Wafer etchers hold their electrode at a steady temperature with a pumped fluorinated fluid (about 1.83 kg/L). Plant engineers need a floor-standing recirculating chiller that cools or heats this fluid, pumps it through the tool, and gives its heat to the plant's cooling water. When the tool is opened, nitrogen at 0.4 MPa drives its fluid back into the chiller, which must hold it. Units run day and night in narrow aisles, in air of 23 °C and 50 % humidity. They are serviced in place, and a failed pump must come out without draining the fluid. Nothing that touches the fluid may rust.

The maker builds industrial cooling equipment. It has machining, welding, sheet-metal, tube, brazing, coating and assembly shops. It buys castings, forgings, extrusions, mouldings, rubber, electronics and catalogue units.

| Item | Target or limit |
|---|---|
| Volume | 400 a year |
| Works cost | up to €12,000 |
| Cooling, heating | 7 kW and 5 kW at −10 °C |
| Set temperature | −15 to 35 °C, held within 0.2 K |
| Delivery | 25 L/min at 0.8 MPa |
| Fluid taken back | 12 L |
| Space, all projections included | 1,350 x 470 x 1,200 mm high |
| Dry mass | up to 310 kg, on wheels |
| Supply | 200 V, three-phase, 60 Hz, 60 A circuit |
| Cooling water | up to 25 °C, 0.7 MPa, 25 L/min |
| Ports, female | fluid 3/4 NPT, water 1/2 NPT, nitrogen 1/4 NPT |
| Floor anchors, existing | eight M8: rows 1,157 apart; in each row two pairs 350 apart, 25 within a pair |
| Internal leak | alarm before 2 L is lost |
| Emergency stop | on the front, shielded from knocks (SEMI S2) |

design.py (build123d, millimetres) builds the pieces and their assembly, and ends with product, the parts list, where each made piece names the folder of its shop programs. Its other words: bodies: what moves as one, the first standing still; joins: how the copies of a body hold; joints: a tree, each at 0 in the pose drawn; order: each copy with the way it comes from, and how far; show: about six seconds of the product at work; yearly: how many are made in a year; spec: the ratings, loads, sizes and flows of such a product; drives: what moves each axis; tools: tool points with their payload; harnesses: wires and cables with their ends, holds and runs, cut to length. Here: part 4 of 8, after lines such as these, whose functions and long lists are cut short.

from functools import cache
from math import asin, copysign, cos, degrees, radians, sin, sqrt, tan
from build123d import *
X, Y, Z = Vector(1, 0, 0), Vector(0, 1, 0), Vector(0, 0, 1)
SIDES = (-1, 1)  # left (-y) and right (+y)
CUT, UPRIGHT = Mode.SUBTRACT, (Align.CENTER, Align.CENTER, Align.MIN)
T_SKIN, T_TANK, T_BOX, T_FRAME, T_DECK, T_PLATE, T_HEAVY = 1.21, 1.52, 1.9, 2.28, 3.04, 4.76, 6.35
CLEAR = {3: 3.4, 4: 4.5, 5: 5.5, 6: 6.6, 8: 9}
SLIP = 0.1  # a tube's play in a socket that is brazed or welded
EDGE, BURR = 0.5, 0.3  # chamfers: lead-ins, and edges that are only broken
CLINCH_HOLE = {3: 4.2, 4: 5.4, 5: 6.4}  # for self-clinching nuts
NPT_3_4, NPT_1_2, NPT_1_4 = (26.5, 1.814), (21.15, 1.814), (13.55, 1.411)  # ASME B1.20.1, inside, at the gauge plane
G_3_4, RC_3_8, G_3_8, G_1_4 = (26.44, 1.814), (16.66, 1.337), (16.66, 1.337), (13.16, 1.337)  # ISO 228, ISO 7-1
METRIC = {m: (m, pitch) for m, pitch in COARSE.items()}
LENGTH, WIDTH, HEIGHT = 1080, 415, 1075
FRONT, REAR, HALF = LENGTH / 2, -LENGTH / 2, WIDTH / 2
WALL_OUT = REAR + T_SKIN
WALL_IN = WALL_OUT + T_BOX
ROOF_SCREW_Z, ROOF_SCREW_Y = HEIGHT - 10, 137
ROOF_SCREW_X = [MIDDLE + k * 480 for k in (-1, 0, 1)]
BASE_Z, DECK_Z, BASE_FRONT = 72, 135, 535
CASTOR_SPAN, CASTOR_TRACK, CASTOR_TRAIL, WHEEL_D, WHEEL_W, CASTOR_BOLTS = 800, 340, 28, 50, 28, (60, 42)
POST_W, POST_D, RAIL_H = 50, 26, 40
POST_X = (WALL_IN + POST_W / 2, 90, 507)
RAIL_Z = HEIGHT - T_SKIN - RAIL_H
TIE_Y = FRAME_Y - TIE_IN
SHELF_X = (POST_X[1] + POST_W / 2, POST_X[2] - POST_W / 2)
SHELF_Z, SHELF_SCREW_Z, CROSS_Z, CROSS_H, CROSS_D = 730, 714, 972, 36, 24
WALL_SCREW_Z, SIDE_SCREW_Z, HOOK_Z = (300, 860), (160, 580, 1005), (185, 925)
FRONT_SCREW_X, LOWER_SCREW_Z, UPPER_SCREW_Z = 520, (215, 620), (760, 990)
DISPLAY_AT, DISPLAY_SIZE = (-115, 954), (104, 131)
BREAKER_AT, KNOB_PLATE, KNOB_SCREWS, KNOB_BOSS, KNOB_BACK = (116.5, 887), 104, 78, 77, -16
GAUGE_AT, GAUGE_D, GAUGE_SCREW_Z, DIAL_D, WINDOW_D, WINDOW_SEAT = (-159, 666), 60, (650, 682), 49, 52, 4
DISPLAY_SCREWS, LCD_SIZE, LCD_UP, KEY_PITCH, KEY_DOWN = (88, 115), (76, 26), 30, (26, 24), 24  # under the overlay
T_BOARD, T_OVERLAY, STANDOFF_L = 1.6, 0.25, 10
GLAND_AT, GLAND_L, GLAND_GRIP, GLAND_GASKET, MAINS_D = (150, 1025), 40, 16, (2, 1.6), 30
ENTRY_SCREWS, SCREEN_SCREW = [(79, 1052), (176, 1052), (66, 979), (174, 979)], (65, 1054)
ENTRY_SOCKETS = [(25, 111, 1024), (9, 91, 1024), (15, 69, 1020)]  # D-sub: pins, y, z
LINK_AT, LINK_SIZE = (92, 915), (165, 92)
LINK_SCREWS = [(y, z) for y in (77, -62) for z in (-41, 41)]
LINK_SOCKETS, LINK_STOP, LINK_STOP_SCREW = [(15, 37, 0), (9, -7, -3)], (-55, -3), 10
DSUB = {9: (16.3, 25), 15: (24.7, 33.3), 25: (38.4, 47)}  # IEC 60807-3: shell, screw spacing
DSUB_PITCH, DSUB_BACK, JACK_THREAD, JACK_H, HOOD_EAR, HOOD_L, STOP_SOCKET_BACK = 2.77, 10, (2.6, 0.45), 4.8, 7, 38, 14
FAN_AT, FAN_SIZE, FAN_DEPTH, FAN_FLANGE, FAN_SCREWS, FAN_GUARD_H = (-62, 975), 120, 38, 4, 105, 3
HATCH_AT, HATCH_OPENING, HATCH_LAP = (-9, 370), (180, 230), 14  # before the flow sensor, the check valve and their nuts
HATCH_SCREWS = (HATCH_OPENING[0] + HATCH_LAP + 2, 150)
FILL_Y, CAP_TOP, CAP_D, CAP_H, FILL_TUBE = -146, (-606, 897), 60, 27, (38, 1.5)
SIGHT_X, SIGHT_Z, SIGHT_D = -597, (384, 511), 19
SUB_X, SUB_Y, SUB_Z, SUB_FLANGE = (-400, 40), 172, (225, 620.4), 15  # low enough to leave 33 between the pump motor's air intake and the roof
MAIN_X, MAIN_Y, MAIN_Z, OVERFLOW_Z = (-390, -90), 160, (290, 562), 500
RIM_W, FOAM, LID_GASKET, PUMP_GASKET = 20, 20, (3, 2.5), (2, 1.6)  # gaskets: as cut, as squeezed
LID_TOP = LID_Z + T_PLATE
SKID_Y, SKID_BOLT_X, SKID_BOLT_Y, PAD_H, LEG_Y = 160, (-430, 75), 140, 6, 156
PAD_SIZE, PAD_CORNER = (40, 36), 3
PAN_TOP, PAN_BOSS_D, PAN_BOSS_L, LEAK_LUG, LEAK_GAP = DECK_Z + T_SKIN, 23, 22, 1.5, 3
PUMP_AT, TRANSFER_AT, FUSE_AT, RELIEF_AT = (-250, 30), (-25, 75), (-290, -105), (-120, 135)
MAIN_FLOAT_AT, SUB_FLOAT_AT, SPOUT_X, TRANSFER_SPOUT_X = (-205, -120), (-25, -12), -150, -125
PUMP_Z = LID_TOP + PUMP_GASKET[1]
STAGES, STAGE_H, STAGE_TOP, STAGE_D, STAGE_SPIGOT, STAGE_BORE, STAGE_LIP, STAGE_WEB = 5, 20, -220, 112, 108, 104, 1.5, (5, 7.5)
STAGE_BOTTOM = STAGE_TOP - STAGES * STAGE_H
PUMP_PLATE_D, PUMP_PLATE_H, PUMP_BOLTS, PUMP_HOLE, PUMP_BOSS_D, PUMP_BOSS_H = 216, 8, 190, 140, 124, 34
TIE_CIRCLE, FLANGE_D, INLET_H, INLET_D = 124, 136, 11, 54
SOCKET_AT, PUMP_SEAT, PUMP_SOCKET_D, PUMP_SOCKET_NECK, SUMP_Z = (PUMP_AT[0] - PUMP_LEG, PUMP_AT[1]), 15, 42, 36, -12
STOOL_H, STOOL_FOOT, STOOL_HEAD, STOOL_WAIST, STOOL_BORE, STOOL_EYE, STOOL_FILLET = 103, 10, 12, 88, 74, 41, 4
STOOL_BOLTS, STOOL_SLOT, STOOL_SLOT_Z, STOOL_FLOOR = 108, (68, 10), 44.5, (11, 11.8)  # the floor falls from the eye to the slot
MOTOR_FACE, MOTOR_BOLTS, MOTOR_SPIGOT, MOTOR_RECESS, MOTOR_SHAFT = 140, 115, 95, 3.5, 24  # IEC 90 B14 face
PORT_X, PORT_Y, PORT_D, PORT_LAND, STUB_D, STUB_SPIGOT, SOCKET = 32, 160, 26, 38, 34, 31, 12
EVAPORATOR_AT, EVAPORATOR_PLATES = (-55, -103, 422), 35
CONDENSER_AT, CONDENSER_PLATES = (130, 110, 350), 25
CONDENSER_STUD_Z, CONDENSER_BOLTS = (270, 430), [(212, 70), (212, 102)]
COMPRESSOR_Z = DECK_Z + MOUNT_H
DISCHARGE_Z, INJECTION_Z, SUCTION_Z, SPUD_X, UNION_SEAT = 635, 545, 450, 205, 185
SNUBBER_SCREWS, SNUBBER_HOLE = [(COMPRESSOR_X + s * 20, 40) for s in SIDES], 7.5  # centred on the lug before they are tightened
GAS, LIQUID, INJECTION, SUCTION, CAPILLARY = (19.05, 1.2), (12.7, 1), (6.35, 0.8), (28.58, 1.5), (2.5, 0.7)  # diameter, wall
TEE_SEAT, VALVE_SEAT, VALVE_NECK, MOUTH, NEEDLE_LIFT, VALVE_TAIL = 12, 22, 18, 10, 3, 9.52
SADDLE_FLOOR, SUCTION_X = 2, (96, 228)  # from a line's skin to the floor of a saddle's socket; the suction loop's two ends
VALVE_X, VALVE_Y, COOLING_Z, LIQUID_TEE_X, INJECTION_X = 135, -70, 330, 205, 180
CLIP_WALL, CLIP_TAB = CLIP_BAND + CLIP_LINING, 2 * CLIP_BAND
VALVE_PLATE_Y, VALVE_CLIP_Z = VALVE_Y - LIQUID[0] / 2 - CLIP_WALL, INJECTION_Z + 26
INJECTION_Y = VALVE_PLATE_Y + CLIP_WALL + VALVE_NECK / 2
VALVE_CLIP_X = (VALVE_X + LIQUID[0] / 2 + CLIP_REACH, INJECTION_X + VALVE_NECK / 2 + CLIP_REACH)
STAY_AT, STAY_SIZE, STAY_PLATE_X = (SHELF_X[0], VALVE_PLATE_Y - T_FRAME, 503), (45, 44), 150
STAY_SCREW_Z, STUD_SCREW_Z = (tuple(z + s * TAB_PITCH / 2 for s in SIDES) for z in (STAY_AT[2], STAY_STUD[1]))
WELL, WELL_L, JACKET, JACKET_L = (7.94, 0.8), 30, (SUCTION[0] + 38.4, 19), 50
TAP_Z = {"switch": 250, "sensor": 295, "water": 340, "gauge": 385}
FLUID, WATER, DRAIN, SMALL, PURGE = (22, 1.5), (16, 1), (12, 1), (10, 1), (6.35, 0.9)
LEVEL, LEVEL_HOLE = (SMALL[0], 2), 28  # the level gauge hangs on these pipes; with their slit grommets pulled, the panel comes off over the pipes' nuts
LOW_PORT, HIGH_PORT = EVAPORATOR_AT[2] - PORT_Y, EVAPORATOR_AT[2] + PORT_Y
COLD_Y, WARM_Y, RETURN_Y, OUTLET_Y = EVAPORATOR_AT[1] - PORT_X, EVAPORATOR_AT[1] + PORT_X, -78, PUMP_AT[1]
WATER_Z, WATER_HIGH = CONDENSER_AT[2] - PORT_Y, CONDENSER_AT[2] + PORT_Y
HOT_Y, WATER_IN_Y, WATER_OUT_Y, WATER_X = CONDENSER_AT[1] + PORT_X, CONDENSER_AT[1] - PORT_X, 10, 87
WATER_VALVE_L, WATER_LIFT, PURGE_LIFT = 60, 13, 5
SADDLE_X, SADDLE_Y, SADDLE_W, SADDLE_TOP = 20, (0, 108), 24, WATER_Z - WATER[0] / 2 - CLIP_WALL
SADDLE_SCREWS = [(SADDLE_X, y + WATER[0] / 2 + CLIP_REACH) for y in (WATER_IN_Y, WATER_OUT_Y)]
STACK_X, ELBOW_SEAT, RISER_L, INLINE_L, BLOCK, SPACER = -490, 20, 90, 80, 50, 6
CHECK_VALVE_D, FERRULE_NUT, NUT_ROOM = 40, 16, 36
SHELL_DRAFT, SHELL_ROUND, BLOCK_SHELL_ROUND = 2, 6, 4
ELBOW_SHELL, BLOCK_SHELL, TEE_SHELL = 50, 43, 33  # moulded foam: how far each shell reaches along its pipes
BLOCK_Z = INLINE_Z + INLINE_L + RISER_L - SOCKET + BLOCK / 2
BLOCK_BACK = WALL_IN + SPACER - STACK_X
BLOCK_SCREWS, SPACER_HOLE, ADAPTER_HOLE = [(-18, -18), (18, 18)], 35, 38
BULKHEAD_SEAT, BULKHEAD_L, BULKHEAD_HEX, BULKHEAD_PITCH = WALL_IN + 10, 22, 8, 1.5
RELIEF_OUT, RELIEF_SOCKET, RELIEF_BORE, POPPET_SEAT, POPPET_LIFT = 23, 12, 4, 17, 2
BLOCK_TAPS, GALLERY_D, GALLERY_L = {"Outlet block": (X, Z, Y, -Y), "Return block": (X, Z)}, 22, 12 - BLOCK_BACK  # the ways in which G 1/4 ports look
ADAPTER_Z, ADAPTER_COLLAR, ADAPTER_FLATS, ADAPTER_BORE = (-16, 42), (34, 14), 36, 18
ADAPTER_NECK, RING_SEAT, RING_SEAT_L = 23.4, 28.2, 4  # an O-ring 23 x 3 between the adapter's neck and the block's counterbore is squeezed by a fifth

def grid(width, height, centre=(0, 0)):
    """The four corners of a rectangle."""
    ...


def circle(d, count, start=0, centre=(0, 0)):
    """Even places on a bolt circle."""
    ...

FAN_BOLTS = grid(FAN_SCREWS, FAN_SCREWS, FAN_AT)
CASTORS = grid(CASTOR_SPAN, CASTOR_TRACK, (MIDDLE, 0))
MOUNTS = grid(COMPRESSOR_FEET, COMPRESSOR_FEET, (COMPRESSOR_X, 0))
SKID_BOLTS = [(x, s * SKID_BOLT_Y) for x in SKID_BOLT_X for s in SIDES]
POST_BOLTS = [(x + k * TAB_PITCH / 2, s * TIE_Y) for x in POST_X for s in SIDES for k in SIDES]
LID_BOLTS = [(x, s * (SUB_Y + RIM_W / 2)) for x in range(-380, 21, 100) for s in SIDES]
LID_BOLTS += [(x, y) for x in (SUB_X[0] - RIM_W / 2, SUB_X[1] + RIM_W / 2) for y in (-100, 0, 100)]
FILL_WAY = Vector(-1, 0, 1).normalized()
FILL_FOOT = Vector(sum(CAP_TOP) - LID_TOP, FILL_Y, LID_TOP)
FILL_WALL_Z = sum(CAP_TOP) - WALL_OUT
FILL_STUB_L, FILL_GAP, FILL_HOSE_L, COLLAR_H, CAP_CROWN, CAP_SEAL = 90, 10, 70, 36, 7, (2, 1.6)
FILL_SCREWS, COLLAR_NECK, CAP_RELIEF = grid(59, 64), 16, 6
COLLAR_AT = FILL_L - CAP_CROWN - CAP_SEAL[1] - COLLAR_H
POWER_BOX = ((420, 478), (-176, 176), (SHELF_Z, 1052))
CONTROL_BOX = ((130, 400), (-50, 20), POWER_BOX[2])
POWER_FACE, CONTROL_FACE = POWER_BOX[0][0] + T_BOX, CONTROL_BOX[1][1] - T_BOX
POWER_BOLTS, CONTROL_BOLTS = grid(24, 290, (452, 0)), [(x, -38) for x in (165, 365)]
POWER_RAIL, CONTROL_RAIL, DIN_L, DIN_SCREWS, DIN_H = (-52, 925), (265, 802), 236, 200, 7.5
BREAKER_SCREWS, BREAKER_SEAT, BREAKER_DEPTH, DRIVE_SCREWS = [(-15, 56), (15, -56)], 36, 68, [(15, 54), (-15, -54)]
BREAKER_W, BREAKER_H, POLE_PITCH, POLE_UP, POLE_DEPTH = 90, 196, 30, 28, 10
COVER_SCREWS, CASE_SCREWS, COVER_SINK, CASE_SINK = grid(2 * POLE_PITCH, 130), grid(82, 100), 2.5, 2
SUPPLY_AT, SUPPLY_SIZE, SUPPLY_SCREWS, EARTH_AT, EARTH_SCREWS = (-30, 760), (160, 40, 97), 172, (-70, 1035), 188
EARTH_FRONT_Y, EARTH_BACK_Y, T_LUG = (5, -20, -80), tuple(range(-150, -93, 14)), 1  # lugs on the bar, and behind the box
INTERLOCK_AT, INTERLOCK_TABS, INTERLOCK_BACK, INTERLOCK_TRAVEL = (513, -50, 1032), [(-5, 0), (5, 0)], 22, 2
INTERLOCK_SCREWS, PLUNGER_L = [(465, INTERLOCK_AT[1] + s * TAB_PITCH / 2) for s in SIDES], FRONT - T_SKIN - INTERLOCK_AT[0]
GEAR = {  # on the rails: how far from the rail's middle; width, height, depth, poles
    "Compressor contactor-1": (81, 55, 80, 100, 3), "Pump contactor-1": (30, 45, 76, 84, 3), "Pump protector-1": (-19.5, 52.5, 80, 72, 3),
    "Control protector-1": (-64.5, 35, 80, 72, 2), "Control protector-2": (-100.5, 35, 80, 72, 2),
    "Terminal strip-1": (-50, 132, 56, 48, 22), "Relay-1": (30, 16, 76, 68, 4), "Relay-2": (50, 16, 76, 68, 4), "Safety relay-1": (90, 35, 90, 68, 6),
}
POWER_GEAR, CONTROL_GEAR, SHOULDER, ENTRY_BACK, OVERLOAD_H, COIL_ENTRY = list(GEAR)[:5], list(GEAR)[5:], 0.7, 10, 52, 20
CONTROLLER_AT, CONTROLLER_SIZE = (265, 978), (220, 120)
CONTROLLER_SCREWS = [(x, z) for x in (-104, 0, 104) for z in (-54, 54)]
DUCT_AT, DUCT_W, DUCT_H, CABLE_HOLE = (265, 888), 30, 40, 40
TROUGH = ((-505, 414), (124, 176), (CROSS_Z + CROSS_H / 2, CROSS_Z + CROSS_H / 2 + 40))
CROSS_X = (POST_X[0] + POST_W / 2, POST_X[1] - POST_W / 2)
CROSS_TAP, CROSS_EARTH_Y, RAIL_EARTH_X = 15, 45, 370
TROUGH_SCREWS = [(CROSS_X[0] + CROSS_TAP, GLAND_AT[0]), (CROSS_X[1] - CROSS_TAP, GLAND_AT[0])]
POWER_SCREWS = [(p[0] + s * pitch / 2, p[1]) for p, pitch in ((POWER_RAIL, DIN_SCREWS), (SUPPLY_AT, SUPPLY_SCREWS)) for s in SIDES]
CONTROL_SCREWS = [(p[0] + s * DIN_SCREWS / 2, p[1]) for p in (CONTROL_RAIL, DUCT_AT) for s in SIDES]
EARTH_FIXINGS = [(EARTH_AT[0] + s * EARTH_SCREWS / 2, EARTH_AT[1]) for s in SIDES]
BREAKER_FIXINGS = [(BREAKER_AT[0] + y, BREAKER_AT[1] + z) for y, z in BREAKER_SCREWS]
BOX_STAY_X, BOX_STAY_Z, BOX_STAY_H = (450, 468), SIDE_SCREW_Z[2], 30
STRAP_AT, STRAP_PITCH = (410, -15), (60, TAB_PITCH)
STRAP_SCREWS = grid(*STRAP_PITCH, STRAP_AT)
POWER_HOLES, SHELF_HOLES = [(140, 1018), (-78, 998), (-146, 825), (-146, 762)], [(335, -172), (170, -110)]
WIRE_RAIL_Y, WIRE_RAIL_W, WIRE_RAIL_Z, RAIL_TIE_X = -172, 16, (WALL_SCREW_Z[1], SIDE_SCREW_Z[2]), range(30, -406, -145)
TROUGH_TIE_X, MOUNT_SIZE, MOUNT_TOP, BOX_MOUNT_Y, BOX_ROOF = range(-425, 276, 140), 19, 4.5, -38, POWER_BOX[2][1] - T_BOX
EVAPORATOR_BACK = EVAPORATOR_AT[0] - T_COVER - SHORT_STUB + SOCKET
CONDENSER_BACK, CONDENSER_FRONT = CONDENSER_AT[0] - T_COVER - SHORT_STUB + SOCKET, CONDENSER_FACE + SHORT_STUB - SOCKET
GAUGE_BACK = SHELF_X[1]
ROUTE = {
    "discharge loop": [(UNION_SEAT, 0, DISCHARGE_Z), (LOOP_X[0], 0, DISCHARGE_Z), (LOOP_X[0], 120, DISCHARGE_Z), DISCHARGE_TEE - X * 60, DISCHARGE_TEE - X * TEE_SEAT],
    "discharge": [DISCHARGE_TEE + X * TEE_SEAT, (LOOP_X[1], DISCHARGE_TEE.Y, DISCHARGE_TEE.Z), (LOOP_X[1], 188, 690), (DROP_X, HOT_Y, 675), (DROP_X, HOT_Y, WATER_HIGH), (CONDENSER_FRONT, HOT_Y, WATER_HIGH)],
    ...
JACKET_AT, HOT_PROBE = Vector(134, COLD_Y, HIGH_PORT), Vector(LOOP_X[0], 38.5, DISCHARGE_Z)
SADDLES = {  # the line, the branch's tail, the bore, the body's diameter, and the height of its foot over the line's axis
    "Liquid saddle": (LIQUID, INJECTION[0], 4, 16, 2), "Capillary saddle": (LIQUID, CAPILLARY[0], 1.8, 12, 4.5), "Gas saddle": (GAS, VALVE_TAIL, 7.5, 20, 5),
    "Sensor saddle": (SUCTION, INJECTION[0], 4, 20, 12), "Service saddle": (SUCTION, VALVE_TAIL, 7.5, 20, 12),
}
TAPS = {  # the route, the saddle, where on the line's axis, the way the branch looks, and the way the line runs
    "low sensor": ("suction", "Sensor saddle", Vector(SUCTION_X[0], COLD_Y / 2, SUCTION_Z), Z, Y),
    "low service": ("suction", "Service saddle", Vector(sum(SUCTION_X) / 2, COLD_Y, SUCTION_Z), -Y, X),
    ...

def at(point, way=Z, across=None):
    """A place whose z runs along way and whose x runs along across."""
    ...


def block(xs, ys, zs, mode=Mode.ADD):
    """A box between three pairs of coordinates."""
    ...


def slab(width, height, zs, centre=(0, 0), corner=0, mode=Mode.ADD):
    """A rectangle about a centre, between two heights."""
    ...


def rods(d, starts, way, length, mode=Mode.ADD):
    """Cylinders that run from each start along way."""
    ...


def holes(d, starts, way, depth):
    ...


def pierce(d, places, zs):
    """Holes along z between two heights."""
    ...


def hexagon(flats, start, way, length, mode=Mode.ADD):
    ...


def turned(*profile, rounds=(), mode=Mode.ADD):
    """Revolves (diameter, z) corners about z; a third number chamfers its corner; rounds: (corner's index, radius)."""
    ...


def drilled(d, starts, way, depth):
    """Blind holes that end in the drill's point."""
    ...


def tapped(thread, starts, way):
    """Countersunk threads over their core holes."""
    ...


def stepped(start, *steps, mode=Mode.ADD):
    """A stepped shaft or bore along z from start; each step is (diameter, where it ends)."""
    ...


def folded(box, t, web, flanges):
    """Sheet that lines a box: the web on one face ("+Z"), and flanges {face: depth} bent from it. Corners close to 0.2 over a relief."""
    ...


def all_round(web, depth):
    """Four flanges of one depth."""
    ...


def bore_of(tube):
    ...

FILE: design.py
@cache
def make_drain_valve():
    """A mini ball valve, R 3/8 into its port and Rc 3/8 out; the stem stands along +x."""
    with BuildPart() as valve:
        stepped(-10, (RC_3_8[0], 0))
        hexagon(21, (0, 0, 0), Z, 36)
        rods(14, [(0, 0, 13)], X, 15)
        stepped(-10, (8, 25), (RC_3_8[0], 36), mode=CUT)
        holes(14.1, [(-7, 0, 13)], X, 14)
        holes(6.1, [(0, 0, 13)], X, 15)
    return valve.part


@cache
def make_drain_lever():
    """Plug, stem and lever, drawn shut; it turns about z."""
    with BuildPart() as lever:
        stepped(-6.9, (14, 6.9), (6, 15.2), (13, 22))
        block((0, 24), (-3, 3), (16, 22))
        holes(8, [(-8, 0, 0)], X, 16)
    return lever.part


@cache
def make_fluid_elbow():
    """A compression elbow with sockets along +x and +z."""
    with BuildPart() as elbow:
        block((-14, 22), (-14, 14), (-14, 22))
        for way in (X, Z):
            hexagon(32, way * 22, way, 16)
            holes(18 if way == X else 19, [way * -9.5], way, 30)
            holes(FLUID[0], [way * ELBOW_SEAT], way, 18)
    return elbow.part


def compression_ends():
    """Nuts, sockets and bore of a part that sits in a riser from z = 0 to INLINE_L."""
    for z in (-FERRULE_NUT, INLINE_L):
        hexagon(32, (0, 0, z), Z, FERRULE_NUT)
    stepped(-FERRULE_NUT, (FLUID[0], 0), (18, INLINE_L), (FLUID[0], INLINE_L + FERRULE_NUT), mode=CUT)


def make_check_valve():
    with BuildPart() as valve:
        stepped(0, (28, 12), (CHECK_VALVE_D, INLINE_L - 12), (28, INLINE_L))
        compression_ends()
    return valve.part


def make_flow_sensor():
    with BuildPart() as sensor:
        stepped(0, (28, INLINE_L))
        slab(38, 38, (8, INLINE_L - 8), corner=3)
        block((-17, 17), (19, 50), (14, INLINE_L - 14))
        compression_ends()
    return sensor.part


def make_port_block(taps):
    """Turns a riser toward the rear panel, and carries the sensors."""
    half = BLOCK / 2
    with BuildPart() as body:
        block((BLOCK_BACK, half), (-half, half), (-half, half))
        drilled(GALLERY_D, [(BLOCK_BACK, 0, 0)], X, GALLERY_L)
        tapped(G_3_4, [(BLOCK_BACK, 0, 0)], X)
        holes(RING_SEAT, [(BLOCK_BACK, 0, 0)], X, RING_SEAT_L)
        with Locations(at((BLOCK_BACK, 0, 0), X)):
            Cone(RING_SEAT / 2 + EDGE, RING_SEAT / 2, EDGE, align=UPRIGHT, mode=CUT)
        stepped(-half, (FLUID[0] + SLIP, SOCKET - half), (bore_of(FLUID), 0), mode=CUT)
        for way in taps:
            tapped(G_1_4, [way * half], -way)
        tapped(METRIC[5], [(BLOCK_BACK, *p) for p in BLOCK_SCREWS], X)
    return body.part


@cache
def make_port_spacer():
    """Keeps the cold block off the panel."""
    with BuildPart() as spacer:
        slab(BLOCK, BLOCK, (0, SPACER), corner=PAD_CORNER)
        pierce(SPACER_HOLE, [(0, 0)], (0, SPACER))
        pierce(CLEAR[5], BLOCK_SCREWS, (0, SPACER))
    return spacer.part


@cache
def make_port_adapter():
    """G 3/4 into the block, and 3/4 NPT female out. Its collar is tightened on the block's face, z = 0, and shuts the O-ring in."""
    (tip, mouth), (collar, shoulder), corners = ADAPTER_Z, ADAPTER_COLLAR, round(1.13 * ADAPTER_FLATS)
    with BuildPart() as adapter:
        turned((ADAPTER_BORE, tip, EDGE), (G_3_4[0], tip, 1.3), (G_3_4[0], -RING_SEAT_L, 1), (ADAPTER_NECK, -RING_SEAT_L), (ADAPTER_NECK, 0),
               (collar, 0, BURR), (collar, shoulder), (corners, shoulder, 2), (corners, mouth, 2), (ADAPTER_BORE, mouth))
        hexagon(ADAPTER_FLATS, (0, 0, tip), Z, mouth - tip, Mode.INTERSECT)
        tapped(NPT_3_4, [(0, 0, mouth)], -Z)
    return adapter.part


def make_pressure_sensor():
    with BuildPart() as sensor:
        stepped(-10, (G_1_4[0], 0), (21, 42), (12, 54))
        hexagon(22, (0, 0, 0), Z, 9)
        stepped(-10, (3, 4), mode=CUT)
    return sensor.part


def angle_fitting():
    """A G 1/4 stud that seats on z = 0, and a compression socket along +x."""
    outlet = Z * RELIEF_OUT
    stepped(-10, (G_1_4[0], 0), (18, RELIEF_OUT - 8))
    slab(19, 19, (RELIEF_OUT - 8, RELIEF_OUT + 8), corner=1)
    hexagon(14, outlet + X * 9.5, X, 15)
    holes(RELIEF_BORE, [outlet], X, RELIEF_SOCKET)
    holes(PURGE[0], [outlet + X * RELIEF_SOCKET], X, 15)


def make_fluid_relief_valve():
    """Its spring lies in the bonnet."""
    with BuildPart() as valve:
        angle_fitting()
        hexagon(14, Z * (RELIEF_OUT + 8), Z, 10)
        stepped(-10, (RELIEF_BORE, POPPET_SEAT), (8.1, 33 + POPPET_LIFT), mode=CUT)
    return valve.part


def make_relief_poppet():
    """Drawn shut."""
    with BuildPart() as poppet:
        stepped(POPPET_SEAT, (5.5, 26), (8, 33))
    return poppet.part


def make_relief_elbow():
    with BuildPart() as elbow:
        angle_fitting()
        stepped(-10, (RELIEF_BORE + 1, RELIEF_OUT + 3), mode=CUT)
    return elbow.part


def make_gas_check_valve():
    with BuildPart() as valve:
        stepped(-10, (G_1_4[0], 50))
        hexagon(19, (0, 0, 0), Z, 40)
        stepped(-10, (5, 50), mode=CUT)
    return valve.part


def make_purge_valve():
    """Gas runs down z; the coil lies toward -y."""
    with BuildPart() as valve:
        slab(26, 30, (-20, 20), corner=2)
        hexagon(14, (0, 0, 20), Z, 18)
        rods(30, [(0, -15, 0)], -Y, 38)
        stepped(-20, (G_1_4[0], -9), (4, 25), (PURGE[0], 38), mode=CUT)
        holes(8.1, [(0, 11, 0)], -Y, 51)
    return valve.part


def make_purge_plunger():
    """Drawn shut."""
    with BuildPart() as plunger:
        stepped(-35, (8, 3), (3, 7), (8, 11))
    return plunger.part


# ---------------------------------------------------------------- foam shells on the cold fittings: two like halves, glued together on z = 0


def drafted(xs, ys, depth, corner, mode=Mode.ADD):
    """A rounded block or pocket below the parting."""
    with BuildPart(mode=Mode.PRIVATE) as lump:
        with BuildSketch(), Locations((sum(xs) / 2, sum(ys) / 2)):
            RectangleRounded(xs[1] - xs[0], ys[1] - ys[0], corner + 1.5)
        extrude(amount=-depth, taper=SHELL_DRAFT)
        fillet(lump.edges().group_by(Axis.Z)[0], corner)
    add(lump.part, mode=mode)


def nut_room(start, way, length):
    """Room for a compression nut, and for the pipe beyond it."""
    drilled(NUT_ROOM, [way * start], way, length)
    holes(FLUID[0], [way * start], way, ELBOW_SHELL)


@cache
def make_elbow_shell():
    with BuildPart() as shell:
        drafted((-27, ELBOW_SHELL), (-27, ELBOW_SHELL), 31, SHELL_ROUND)
        drafted((-14.5, 24), (-14.5, 24), 14, 3, CUT)
        for way in (X, Y):
            nut_room(22, way, FERRULE_NUT)
            drilled(NUT_ROOM, [way * 23], -way, 1)
    return shell.part


@cache
def make_sensor_shell():
    """The flow sensor's amplifier looks out toward +x."""
    half = INLINE_L / 2
    with BuildPart() as shell:
        drafted((-32, 32), (-half - FERRULE_NUT, half + FERRULE_NUT), 32, SHELL_ROUND)
        drafted((-19.5, 19.5), (7.5 - half, half - 7.5), 19, 3, CUT)
        drafted((0, 50), (13.5 - half, half - 13.5), 17, 3, CUT)
        holes(NUT_ROOM, [-Y * INLINE_L], Y, 2 * INLINE_L)
    return shell.part


@cache
def make_block_shell(taps):
    """Open toward the rear panel."""
    half, wall = BLOCK / 2 + 0.5, BLOCK_BACK - SPACER
    with BuildPart() as shell:
        drafted((wall + 0.5, half + 13), (-BLOCK_SHELL, BLOCK_SHELL), BLOCK / 2 + 10, BLOCK_SHELL_ROUND)
        drafted((wall - 10, half), (-half, half), BLOCK / 2, 3, CUT)
        holes(FLUID[0], [-Y * BLOCK_SHELL], Y, 2 * BLOCK_SHELL)
        holes(18, [(0, 0, 0)], X, BLOCK)
        if Y in taps:
            turned((0, -BLOCK), (21, -BLOCK), (24.5, 0), (0, 0), mode=CUT)
    return shell.part


@cache
def make_tee_shell():
    """Fits the feed tee and the cooling valve's body; the branch looks along +x."""
    with BuildPart() as shell:
        drafted((-22, TEE_SHELL), (-TEE_SHELL, TEE_SHELL), 22, SHELL_ROUND)
        for s in SIDES:
            drilled(24, [(0, 0, 0)], Y * s, 16)
        holes(15, [-Y * TEE_SHELL], Y, 2 * TEE_SHELL)
        holes(14.6, [(0, 0, 0)], X, TEE_SHELL)
    return shell.part


# ---------------------------------------------------------------- electrics; z = 0 is the plate that they sit on, y runs up


def make_power_box():
    with BuildPart() as box:
        xs = (0, POWER_BOX[0][1] - POWER_BOX[0][0])
        folded((xs, *POWER_BOX[1:]), T_BOX, "-X", all_round("-X", xs[1]))
        holes(CLINCH_HOLE[4], [(0, *p) for p in POWER_SCREWS + BREAKER_FIXINGS + EARTH_FIXINGS], X, T_BOX)
        holes(CABLE_HOLE, [(0, *p) for p in POWER_HOLES], X, T_BOX)
        holes(CLEAR[5], [(0, y, EARTH_AT[1]) for y in EARTH_FRONT_Y + EARTH_BACK_Y], X, T_BOX)
        pierce(CLINCH_HOLE[4], [(x - POWER_BOX[0][0], y) for x, y in INTERLOCK_SCREWS + STRAP_SCREWS[2:]], (BOX_ROOF, BOX_ROOF + T_BOX))
        holes(CLINCH_HOLE[4], [(x - POWER_BOX[0][0], -HALF, BOX_STAY_Z) for x in BOX_STAY_X], Y, WIDTH)
        pierce(CLEAR[4], [(x - POWER_BOX[0][0], y) for x, y in POWER_BOLTS], (SHELF_Z, SHELF_Z + T_BOX))
    return box.part


def make_control_box():
    with BuildPart() as box:
        ys = (CONTROL_BOX[1][0] - CONTROL_BOX[1][1], 0)
        folded((CONTROL_BOX[0], ys, CONTROL_BOX[2]), T_BOX, "+Y", all_round("+Y", -ys[0]))
        holes(CLINCH_HOLE[4], [(x, 0, z) for x, z in CONTROL_SCREWS], -Y, T_BOX)
        holes(4.2, [(CONTROLLER_AT[0] + x, 0, CONTROLLER_AT[1] + z) for x, z in CONTROLLER_SCREWS], -Y, T_BOX)  # clinch standoffs M3
        pierce(CLEAR[4], [(x, y - CONTROL_BOX[1][1]) for x, y in CONTROL_BOLTS], (SHELF_Z, SHELF_Z + T_BOX))
        pierce(CLINCH_HOLE[4], [(x, y - CONTROL_BOX[1][1]) for x, y in STRAP_SCREWS[:2]], (BOX_ROOF, BOX_ROOF + T_BOX))
    return box.part


@cache
def make_box_stay():
    """Ties a cheek of the power box, y = 0, to the front post."""
    post, length = TIE_Y - POWER_BOX[1][1], SHELF_X[1] - BOX_STAY_X[0] + 10
    with BuildPart() as stay:
        folded(((SHELF_X[1] - length, SHELF_X[1]), (0, post), (-BOX_STAY_H / 2, BOX_STAY_H / 2)), T_FRAME, "-Y", {"+X": post + 9})
        holes(CLEAR[4], [(x, 0, 0) for x in BOX_STAY_X], Y, T_FRAME)
        holes(CLEAR[4], [(SHELF_X[1], post, 0)], -X, T_FRAME)
    return stay.part


def make_box_strap():
    """Ties the control box's roof to the power box's."""
    with BuildPart() as strap:
        slab(*(pitch + 18 for pitch in STRAP_PITCH), (0, T_BOX), corner=3)
        pierce(CLEAR[4], grid(*STRAP_PITCH), (0, T_BOX))
    return strap.part


def make_cable_trough():
    """Leads the supply cable from the gland to the breaker; z = 0 is its underside."""
    depth = TROUGH[2][1] - TROUGH[2][0]
    with BuildPart() as trough:
        folded((*TROUGH[:2], (0, depth)), T_SKIN, "-Z", {"-Y": depth, "+Y": depth})
        pierce(CLEAR[4], TROUGH_SCREWS, (0, T_SKIN))
        holes(6, [(x, TROUGH[1][0], depth - 10) for x in TROUGH_TIE_X], Y, TROUGH[1][1] - TROUGH[1][0])  # for cable ties
    return trough.part


@cache
def make_wire_rail():
    """A bar between the two rear posts on the left, to which the signal harnesses are tied; y = 0 is its inner face."""
    depth = WIRE_RAIL_Y + TIE_Y + 8
    with BuildPart() as rail:
        folded((CROSS_X, (-depth, 0), (-WIRE_RAIL_W / 2, WIRE_RAIL_W / 2)), T_FRAME, "+Y", {"-X": depth, "+X": depth})
        holes(CLEAR[4], [(CROSS_X[0], -TIE_Y - WIRE_RAIL_Y, 0)], X, CROSS_X[1] - CROSS_X[0])
    return rail.part


@cache
def make_tie_mount():
    with BuildPart() as mount:
        slab(MOUNT_SIZE, MOUNT_SIZE, (0, 1.5), corner=2)
        slab(9, 6, (1.5, MOUNT_TOP))
        slab(5, 6, (1.5, MOUNT_TOP - 1.2), mode=CUT)
    return mount.part


@cache
def make_din_rail():
    """EN 60715 top hat, 35 x 7.5."""
    with BuildPart() as rail:
        slab(DIN_L, 27, (0, DIN_H))
        slab(DIN_L, 35, (DIN_H - 1, DIN_H))
        slab(DIN_L, 25, (1, DIN_H), mode=CUT)
        pierce(CLEAR[4], [(s * DIN_SCREWS / 2, 0) for s in SIDES], (0, 1))
    return rail.part


def rail_device(width, height, depth, poles):
    """A housing that snaps on the rail, with a row of terminals above and below its nose."""
    shoulder = SHOULDER * depth
    slab(width, height, (4, shoulder))
    slab(width, 45, (shoulder, depth))
    slab(width, 35.2, (DIN_H - 1.1, DIN_H), mode=CUT)
    slab(width, 34, (4, DIN_H), mode=CUT)
    row = [(k - (poles - 1) / 2) * width / poles for k in range(poles)]
    pierce(min(7, 0.6 * width / poles), [(x, s * (height / 2 - 6)) for x in row for s in SIDES], (shoulder - 5, shoulder))


def make_contactor(width, height, depth, poles):
    """With its overload relay hanging below."""
    with BuildPart() as contactor:
        rail_device(width, height, depth, poles)
        slab(width, OVERLOAD_H, (14, 0.8 * depth), (0, -(height + OVERLOAD_H) / 2))
        rods(11, [(width / 4, -height / 2 - 16, 0.8 * depth)], Z, 3)
        pierce(7, [(k * width / poles, 8 - height / 2 - OVERLOAD_H) for k in (-1, 0, 1)], (0.8 * depth - 6, 0.8 * depth))
    return contactor.part


@cache
def make_protector(width, height, depth, poles):
    with BuildPart() as protector:
        rail_device(width, height, depth, poles)
        slab(width - 8, 7, (depth, depth + 9), (0, 6))
    return protector.part


@cache
def make_rail_module(width, height, depth, poles):
    with BuildPart() as module:
        rail_device(width, height, depth, poles)
    return module.part


def make_main_breaker():
    """With a terminal cover at each end."""
    poles, face, half = (-POLE_PITCH, 0, POLE_PITCH), BREAKER_DEPTH, BREAKER_W / 2
    with BuildPart() as breaker:
        slab(BREAKER_W, BREAKER_H, (0, face), corner=2)
        with BuildSketch(Plane.XY.offset(face)):  # the covers' seams step round the case's corners
            with BuildLine():
                FilletPolyline((-half, 65), (9 - half, 65), (9 - half, 50), (half - 9, 50), (half - 9, 65), (half, 65), radius=3)
            trace(line_width=0.8)
            mirror(about=Plane.XZ)
        extrude(amount=-1, mode=CUT)
        for s in SIDES:  # vents, cable entries and probe holes
            with Locations(*[(pole, s * 81, face) for pole in poles]), GridLocations(4, 0, 5, 1):
                Box(2, 12, 6, mode=CUT)
            holes(14, [(pole, s * BREAKER_H / 2, POLE_UP) for pole in poles], Y * -s, POLE_DEPTH)
            pierce(8.5, [(pole, s * COVER_SCREWS[-1][1]) for pole in poles], (face - COVER_SINK, face))
            pierce(5.5, [(s * x, s * 51) for x in (-26, -5)], (face - CASE_SINK, face))
            with Locations(*[(s * x, s * 39.5, face) for x in (-34, -6, 34)]):  # slots along the drive frame
                Box(9, 1.2, 4, mode=CUT)
        with BuildSketch(Plane.XY.offset(face)):  # the covers' arched notches
            with Locations(*BREAKER_SCREWS):
                SlotOverall(16, 12, rotation=90)
            with Locations(*[(x, y + copysign(9, y)) for x, y in DRIVE_SCREWS]):
                Circle(5)
        extrude(amount=-COVER_SINK, mode=CUT)
        pierce(6.6, CASE_SCREWS, (face - CASE_SINK, face))
        pierce(3, COVER_SCREWS + CASE_SCREWS, (face - 10, face))
        pierce(CLEAR[4], BREAKER_SCREWS, (0, face))
        pierce(9.5, BREAKER_SCREWS, (BREAKER_SEAT, face))
        pierce(4, DRIVE_SCREWS, (face - 10, face))
    return breaker.part


def make_breaker_drive():
    """The steel frame on the breaker's face that turns the knob's shaft into the toggle's stroke."""
    top, t = FRONT + KNOB_BACK - POWER_FACE - BREAKER_DEPTH, 1.6
    with BuildPart() as drive:
        slab(BREAKER_W, 76, (0, 12))
        fillet(drive.edges().filter_by(Axis.X).group_by(Axis.Z)[-1], 3)
        slab(BREAKER_W, 76 - 2 * t, (0, 12 - t), mode=CUT)
        for s in SIDES:
            slab(18, 38, (0, 12), (s * 30, 0), mode=CUT)
            slab(58, 12, (12, 14), (-3, s * 34), 2)
        pierce(4, grid(50, 75, (-3, 0)), (7, 12))  # slots in the folds, beside the studs
        slab(30, 76, (12, top), (-6, 0))
        for d, height in ((5, 2), (2.5, 7)):  # the studs and nuts that hold the slider's bridge
            rods(d, [(*p, 14) for p in grid(50, 66, (-3, 0))], Z, height)
        slab(t, 8, (12, top), (17, 23))  # the latch lever
        pierce(4, [(32, 24)], (12 - t, 12))
        for x, y in DRIVE_SCREWS:
            block((x - 5.5, x + 5.5), (copysign(37, y), y + copysign(6, y)), (0, t))
            block((-x - 5.5, -x + 5.5), (copysign(37, y), copysign(46, y)), (0, t))
        pierce(CLEAR[4], DRIVE_SCREWS, (0, t))
        stepped(top - 16, (10.2, top), mode=CUT)
    return drive.part


def make_interlock_bracket():
    """Reaches forward from the power box's roof; the switch bears on the back of its leg, at the origin."""
    x, y, z = INTERLOCK_AT
    roof, foot = POWER_BOX[2][1] - z, -14
    with BuildPart() as bracket:
        folded(((-58, T_BOX), (-18, 18), (foot, roof + T_BOX)), T_BOX, "+Z", {"+X": roof + T_BOX - foot})
        holes(12.5, [(0, 0, 0)], X, T_BOX)
        pierce(CLEAR[4], [(u - x, v - y) for u, v in INTERLOCK_SCREWS], (roof, roof + T_BOX))
    return bracket.part


def make_interlock_switch():
    with BuildPart() as switch:
        slab(26, 17, (-INTERLOCK_BACK, 0), corner=2)
        stepped(0, (12, 14))
        stepped(-12, (8.2, -2), (6.2, 14), mode=CUT)
        for place in INTERLOCK_TABS:
            slab(4.8, 0.5, (-INTERLOCK_BACK - 7, -INTERLOCK_BACK), place)
    return switch.part


def make_interlock_plunger():
    """Drawn pressed in by the upper front panel, with the contact closed."""
    with BuildPart() as plunger:
        turned((0, INTERLOCK_TRAVEL - 12), (8, INTERLOCK_TRAVEL - 12), (8, -7), (6, -7), (6, PLUNGER_L, 1), (0, PLUNGER_L))
    return plunger.part


def make_power_supply():
    with BuildPart() as supply:
        slab(*SUPPLY_SIZE[:2], (0, SUPPLY_SIZE[2]))
        slab(SUPPLY_SCREWS + 12, 20, (0, 1))
        pierce(CLEAR[4], [(s * SUPPLY_SCREWS / 2, 0) for s in SIDES], (0, 1))
        with BuildSketch(Plane.XZ.offset(-20)), Locations((0, 50)), HexLocations(5, 16, 7):  # perforated cover
            RegularPolygon(3, 6)
        extrude(amount=2, mode=CUT)
    return supply.part


def make_earth_bar():
    with BuildPart() as bar:
        slab(EARTH_SCREWS + 14, 15, (0, T_PLATE), corner=2)
        pierce(CLEAR[4], [(s * EARTH_SCREWS / 2, 0) for s in SIDES], (0, T_PLATE))
        pierce(5, [(y - EARTH_AT[0], 0) for y in EARTH_FRONT_Y + EARTH_BACK_Y], (0, T_PLATE))
    return bar.part


def make_wiring_duct():
    with BuildPart() as duct:
        slab(DIN_L, DUCT_W, (0, DUCT_H))
        slab(DIN_L, DUCT_W - 3, (1, DUCT_H), mode=CUT)
        for s in SIDES:  # grooves for the cover's barbs
            slab(DIN_L, 1.4, (DUCT_H - 4.2, DUCT_H - 2), (0, s * DUCT_W / 2), mode=CUT)
        with Locations((0, 0, 10)), GridLocations(20, 0, 12, 1):
            Box(8, DUCT_W, DUCT_H, align=UPRIGHT, mode=CUT)
        pierce(CLEAR[4], [(s * DIN_SCREWS / 2, 0) for s in SIDES], (0, 1))
    return duct.part


def make_duct_cover():
    half = DUCT_W / 2
    with BuildPart() as cover:
        with BuildSketch(Plane.YZ):
            Polygon((0, 0), (half, 0), (half, -2), (half - 0.5, -2), (half, -4), (half + 1, -4), (half + 1, 1.2), (0, 1.2), align=None)
            mirror(about=Plane.YZ)
        extrude(amount=DIN_L / 2, both=True)
    return cover.part


def make_controller_board():
    with BuildPart() as board:
        slab(*CONTROLLER_SIZE, (0, T_BOARD), corner=2)
        pierce(3.2, CONTROLLER_SCREWS, (0, T_BOARD))
    return board.part


def make_fan_frame():
    with BuildPart() as frame:
        for z in (0, FAN_DEPTH - FAN_FLANGE):
            slab(FAN_SIZE, FAN_SIZE, (z, z + FAN_FLANGE), corner=6)
        stepped(0, (FAN_SIZE - 1, FAN_DEPTH))
        stepped(0, (FAN_SIZE - 4, FAN_DEPTH), mode=CUT)
        stepped(0, (50, 4), (8, 24), (12, 28))
        for size in ((FAN_SIZE - 2, 5), (5, FAN_SIZE - 2)):
            slab(*size, (0, 4))
        pierce(CLEAR[4], grid(FAN_SCREWS, FAN_SCREWS), (0, FAN_DEPTH))
    return frame.part


def make_fan_rotor():
    with BuildPart() as rotor:
        with Locations((0, 0, 21)), PolarLocations(37, 7):
            Box(36, 32, 1.5, rotation=(45, 0, 0))
        stepped(4.5, (50, 36))
        stepped(4.5, (8.1, 23.9), (12.2, 28.1), mode=CUT)
    return rotor.part


def make_fan_guard():
    """Covers the fan's inlet, for service with the side panels off."""
    with BuildPart() as guard:
        with BuildSketch():
            for r in range(FAN_SIZE // 2, 10, -8):
                Circle(r)
                Circle(r - 2, mode=CUT)
            for turn in (-45, 45):
                Rectangle(FAN_SCREWS * sqrt(2), 4, rotation=turn)
            with GridLocations(FAN_SCREWS, FAN_SCREWS, 2, 2):
                Circle(5)
                Circle(CLEAR[4] / 2, mode=CUT)
        extrude(amount=FAN_GUARD_H)
    return guard.part


# ---------------------------------------------------------------- places


def front(place, out=0):
    return at((FRONT + out, *place), X)


def rear(place, x):
    return at((x, *place), -X)


def power(place, out=0):
    return at((POWER_FACE + out, *place), X)


def control(place, out=0):
    return at((place[0], CONTROL_FACE - out, place[1]), -Y)


def on_rail(device):
    return (power(POWER_RAIL) if device in POWER_GEAR else control(CONTROL_RAIL)) * Pos(GEAR[device][0])


def pump(z):
    return Pos(*PUMP_AT, PUMP_Z + z)


def hanging(z):
    return pump(z) * Rot(X=180)


def filler(along):
    return at(FILL_FOOT + FILL_WAY * along, FILL_WAY)


def handed(side, x, y, z):
    """Puts a piece drawn for the left side on either side, turned about z."""
    return Pos(x, side * y, z) * Rot(Z=90 + 90 * side)


def saddle_places(piece):
    return [at(point, way, along) for _, saddle, point, way, along in TAPS.values() if saddle == piece]


def branch(tap, out=0):
    """The floor of a saddle's socket, or a place so far out from it."""
    _, saddle, point, way, _ = TAPS[tap]
    return at(point + way * (SADDLES[saddle][0][0] / 2 + SADDLE_FLOOR + out), way)

def start(route):
    return Pos(ROUTE[route][0])


EXCHANGERS = [(at(EVAPORATOR_AT, X, Y), EVAPORATOR_PLATES), (at(CONDENSER_AT, X, -Y), CONDENSER_PLATES)]
STAGE_Z = [STAGE_TOP - k * STAGE_H for k in range(STAGES)]
MOTOR_Z = PUMP_BOSS_H + STOOL_H
SOCKETS = ENTRY_SOCKETS + [(pins, LINK_AT[0] + y, LINK_AT[1] + z) for pins, y, z in LINK_SOCKETS]
STOP_SOCKET = (LINK_AT[0] + LINK_STOP[0], LINK_AT[1] + LINK_STOP[1])
STOP_SOCKET_SCREWS = [(STOP_SOCKET[0] + s * LINK_STOP_SCREW, STOP_SOCKET[1] - s * LINK_STOP_SCREW) for s in SIDES]
PLATE_OUT = WALL_OUT - T_TANK
PLUGGED, GLAND_SEAT = [SOCKETS[0], SOCKETS[3]], PLATE_OUT - GLAND_GASKET[1]
VALVES = {"cooling valve": at((VALVE_X, 0, COOLING_Z)), "hot gas valve": at((VALVE_X, VALVE_Y, DISCHARGE_Z), Z, -Y), "injection valve": at((INJECTION_X, INJECTION_Y, INJECTION_Z), Z, Y)}
WELLS = [at(place + Z * (tube[0] + WELL[0]) / 2, way) for place, tube, way in ((JACKET_AT, SUCTION, X), (HOT_PROBE, GAS, Y))]
WATER_PORTS = [(WATER_IN_Y, WATER_Z), (WATER_OUT_Y, WATER_Z)]
PORTS_Y = (OUTLET_Y, RETURN_Y)
RELIEF_ENDS = [at((STACK_X + BLOCK / 2, y, BLOCK_Z), X, Z) for y in PORTS_Y]
LEVER_X = WALL_IN - BULKHEAD_L - 13
SIGHT_SEAT = SIGHT_X + 32
STRAIGHT = {  # tubes that are only cut: section, length
    "outlet": (FLUID, SOCKET_AT[0] - PUMP_SEAT - STACK_X - ELBOW_SEAT),
    "spout": (FLUID, EVAPORATOR_BACK - SPOUT_X - PUMP_SEAT),
    "riser": (FLUID, RISER_L),
    "riser foam": ((FLUID[0] + 26, 13), ELBOW_SEAT + RISER_L - FERRULE_NUT - ELBOW_SHELL),
    "pipe foam": ((FLUID[0] + 26, 13), SUB_X[0] - FOAM - STACK_X - ELBOW_SHELL),
    "drain foam": ((DRAIN[0] + 18, 9), 94),
    "level foam": ((LEVEL[0] + 18, 9), 113),
    "stub foam": ((57, 13), 28),
    "union foam": ((81, 13), 72),
    "valve foam": ((CHECK_VALVE_D + 26, 13), INLINE_L + 2 * FERRULE_NUT),
    "sub drain": (DRAIN, SUB_X[0] + 4 - BULKHEAD_SEAT),
    "level": (LEVEL, MAIN_X[0] + 5 - SIGHT_SEAT),
    "sight": ((SIGHT_D, 2), SIGHT_Z[1] - SIGHT_Z[0] - 2 * SOCKET),
    "filler neck": (FILL_TUBE, COLLAR_AT + SOCKET - FILL_STUB_L - FILL_GAP),
    "filler hose": ((FILL_TUBE[0] + 8, 4.2), FILL_HOSE_L),
    "water inlet": (WATER, CONDENSER_BACK - BULKHEAD_SEAT),
    "water drop": (WATER, WATER_HIGH - 24 - TAP_Z["water"] - WATER_VALVE_L / 2),
    "valve nipple": (LIQUID, LIQUID_TEE_X - VALVE_X - VALVE_SEAT - TEE_SEAT),
    "well": (WELL, WELL_L),
    "jacket": (JACKET, JACKET_L),
    "hot gas": (LIQUID, DISCHARGE_Z - VALVE_SEAT - LOW_PORT - TEE_SEAT),
}


def on_level(places, z, way=Z):
    return [((x, y, z), way) for x, y in places]


def on_wall(places, x, way):
    return [((x, y, z), way) for y, z in places]


def shifted(places, centre):
    return [(centre[0] + u, centre[1] + v) for u, v in places]


# What each screw holds: its piece, and where its head bears with the way that the head looks.
# Those without a spring washer or lock nut take thread locker, as do the pump's shaft nut and set screws.
SCREWS = {
    "castors": ("Sems bolt M6x12", on_level([p for c in CASTORS for p in grid(*CASTOR_BOLTS, c)], BASE_Z - 3, -Z)),
    "condenser": ("Bolt M6x16", on_level(CONDENSER_BOLTS[:1], PAN_TOP + T_FRAME + LEAK_LUG) + on_level(CONDENSER_BOLTS[1:], PAN_TOP + T_FRAME)),
    "skids": ("Bolt M8x20", on_level(SKID_BOLTS, PAN_TOP + PAD_H + T_FRAME)),
    "compressor": ("Sems bolt M8x15", on_level(MOUNTS, COMPRESSOR_Z + 5)),
    "motor": ("Sems bolt M8x25", on_level(circle(MOTOR_BOLTS, 4, 45, PUMP_AT), PUMP_Z + MOTOR_Z - STOOL_HEAD, -Z)),
    "stool": ("Sems cap screw M6x20", on_level(circle(STOOL_BOLTS, 4, 0, PUMP_AT), PUMP_Z + PUMP_BOSS_H + STOOL_FOOT)),
    "stages": ("Cap screw M6x120", on_level(circle(TIE_CIRCLE, 4, 45, PUMP_AT), PUMP_Z + STAGE_BOTTOM - INLET_H, -Z)),
    "lid": ("Sems cap screw M6x16", on_level(LID_BOLTS, LID_TOP)),
    "posts": ("Cap screw M6x12", on_level(POST_BOLTS, DECK_Z + T_FRAME)),
    "rails": ("Cap screw M5x12", on_level(POST_BOLTS, RAIL_Z - T_FRAME, -Z)),
    "shelf": ("Cap screw M5x12", [((x + k * (POST_W / 2 + T_BOX), s * TIE_Y, SHELF_SCREW_Z), X * k) for x, k in ((POST_X[1], 1), (POST_X[2], -1)) for s in SIDES]),
    "cross rails": ("Cap screw M5x12", [((x + k * T_BOX, s * TIE_Y, CROSS_Z), X * k) for x, k in zip(CROSS_X, (1, -1)) for s in SIDES]),
    "water clips": ("Cap screw M5x12", on_level(SADDLE_SCREWS, SADDLE_TOP + CLIP_TAB)),
    "valve clips": ("Cap screw M5x12", [((x, VALVE_PLATE_Y + CLIP_TAB, VALVE_CLIP_Z), Y) for x in VALVE_CLIP_X]),
    "port blocks": ("Cap screw M5x16", on_wall([p for y in PORTS_Y for p in shifted(BLOCK_SCREWS, (y, BLOCK_Z))], WALL_OUT, -X)),
    "boxes": ("Screw M4x8", on_level(POWER_BOLTS + CONTROL_BOLTS, SHELF_Z + T_BOX)),
    "power gear": ("Screw M4x8", on_wall(POWER_SCREWS, POWER_FACE + 1, X)),
    "earth bar": ("Screw M4x12", on_wall(EARTH_FIXINGS, POWER_FACE + T_PLATE, X)),
    "control gear": ("Screw M4x8", [((x, CONTROL_FACE - 1, z), -Y) for x, z in CONTROL_SCREWS]),
    "breaker drive": ("Sems screw M4x10", on_wall(shifted(DRIVE_SCREWS, BREAKER_AT), POWER_FACE + BREAKER_DEPTH + 1.6, X)),
    "trough": ("Screw M4x8", on_level(TROUGH_SCREWS, TROUGH[2][0] + T_SKIN)),
    "gauge": ("Screw M4x8", on_wall([(-TIE_Y, z) for z in GAUGE_SCREW_Z], GAUGE_BACK - T_BOX, -X)),
    "stay": ("Screw M4x8", on_wall([(-TIE_Y, z) for z in STAY_SCREW_Z], STAY_AT[0] + T_FRAME, X)),
    "condenser stay": ("Screw M4x8", on_wall([(TIE_Y, z) for z in STUD_SCREW_Z], SHELF_X[0] + T_DECK, X)),
    "valve plate": ("Screw M4x8", [((STAY_PLATE_X, STAY_AT[1] - T_FRAME, z), -Y) for z in STAY_SCREW_Z]),
    "box stays": ("Screw M4x8", [((x, s * (POWER_BOX[1][1] + T_FRAME), BOX_STAY_Z), Y * s) for s in SIDES for x in BOX_STAY_X]
                  + on_wall([(s * TIE_Y, BOX_STAY_Z) for s in SIDES], SHELF_X[1] - T_FRAME, -X)),
    "box strap": ("Screw M4x8", on_level(STRAP_SCREWS, POWER_BOX[2][1] + T_BOX)),
    "wire rails": ("Screw M4x8", [((x + k * T_FRAME, -TIE_Y, z), X * k) for x, k in zip(CROSS_X, (1, -1)) for z in WIRE_RAIL_Z]),
    "interlock": ("Screw M4x8", on_level(INTERLOCK_SCREWS, POWER_BOX[2][1] + T_BOX)),
    "earth front": ("Sems screw M5x10", on_wall([(y, EARTH_AT[1]) for y in EARTH_FRONT_Y], POWER_FACE + T_PLATE + T_LUG, X)),
    "earth back": ("Sems screw M5x10", on_wall([(y, EARTH_AT[1]) for y in EARTH_BACK_Y], POWER_BOX[0][0] - T_LUG, -X)),
    "earth frame": ("Sems screw M5x10", on_level([(RAIL_EARTH_X, -TIE_Y)], RAIL_Z + T_FRAME + T_LUG)),
    "snubber": ("Sems screw M5x10", on_level(SNUBBER_SCREWS, SHELF_Z)),
    "earth panels": ("Sems screw M4x10", [
        *on_wall([(s * TIE_Y, WALL_SCREW_Z[1]) for s in SIDES], SHELF_X[0] + T_LUG, X), ((CROSS_X[0] + T_LUG, TIE_Y, WALL_SCREW_Z[1]), X),
        ((SHELF_X[1] - T_LUG, TIE_Y, SIDE_SCREW_Z[1]), -X), ((CROSS_X[1] - CROSS_TAP, -CROSS_EARTH_Y, TROUGH[2][0] + T_LUG), Z)]),
    "screens": ("Sems screw M4x10", on_wall([SCREEN_SCREW], WALL_OUT, -X)),
    "plugs": ("Lock screw M2.6x10", on_wall([(y, z + s * DSUB[pins][1] / 2) for pins, y, z in PLUGGED for s in SIDES], PLATE_OUT - JACK_H - HOOD_EAR, -X)),
    "breaker covers": ("Screw M3x6", [seat for places, sink in ((COVER_SCREWS, COVER_SINK), (CASE_SCREWS, CASE_SINK))
                                      for seat in on_wall(shifted(places, BREAKER_AT), POWER_FACE + BREAKER_DEPTH - sink, X)]),
    "rear panel": ("Sems screw M4x10", on_wall([(s * TIE_Y, z) for s in SIDES for z in WALL_SCREW_Z], WALL_OUT, -X)),
    "hatch": ("Sems screw M4x10", on_wall(grid(*HATCH_SCREWS, HATCH_AT), WALL_OUT - T_SKIN, -X)),
    "entry plate": ("Sems screw M4x10", on_wall(ENTRY_SCREWS, PLATE_OUT, -X)),
    "filler": ("Sems screw M4x10", on_wall(shifted(FILL_SCREWS, (FILL_Y, FILL_WALL_Z)), PLATE_OUT, -X)),
    "sides": ("Sems screw M4x10", on_wall([(s * TIE_Y, z) for s in SIDES for z in SIDE_SCREW_Z], REAR, -X)),
    "fronts": ("Screw M4x8", [((FRONT_SCREW_X, s * HALF, z), Y * s) for s in SIDES for z in LOWER_SCREW_Z + UPPER_SCREW_Z]),
    "top": ("Sems screw M4x10", [((x, s * HALF, ROOF_SCREW_Z), Y * s) for s in SIDES for x in ROOF_SCREW_X] + on_wall([(s * ROOF_SCREW_Y, ROOF_SCREW_Z) for s in SIDES], REAR, -X)),
    "knob plate": ("Screw M3x6", on_wall(grid(KNOB_SCREWS, KNOB_SCREWS, BREAKER_AT), FRONT - T_SKIN, -X)),
    "fan": ("Screw M4x12", on_wall(FAN_BOLTS, WALL_OUT, -X)),
    "fan guard": ("Screw M4x12", on_wall(FAN_BOLTS, WALL_IN + FAN_DEPTH + FAN_GUARD_H, X)),
    "breaker": ("Screw M4x40", on_wall(BREAKER_FIXINGS, POWER_FACE + BREAKER_SEAT, X)),
    "interface plate": ("Sems screw M3x8", on_wall(shifted(LINK_SCREWS, LINK_AT), PLATE_OUT, -X)),
    "stop socket": ("Screw M3x10", on_wall(STOP_SOCKET_SCREWS, PLATE_OUT, -X)),
    "display": ("Screw M3x6", on_wall(grid(*DISPLAY_SCREWS, DISPLAY_AT), FRONT - STANDOFF_L - T_BOARD, -X)),
    "controller": ("Screw M3x6", [((x, CONTROL_BOX[1][1] - STANDOFF_L - T_BOARD, z), -Y) for x, z in shifted(CONTROLLER_SCREWS, CONTROLLER_AT)]),
}
REAR_POSTS, MIDDLE_POSTS, FRONT_POSTS = ["Post-1", "Post-2"], ["Post-3", "Post-4"], ["Post-5", "Post-6"]
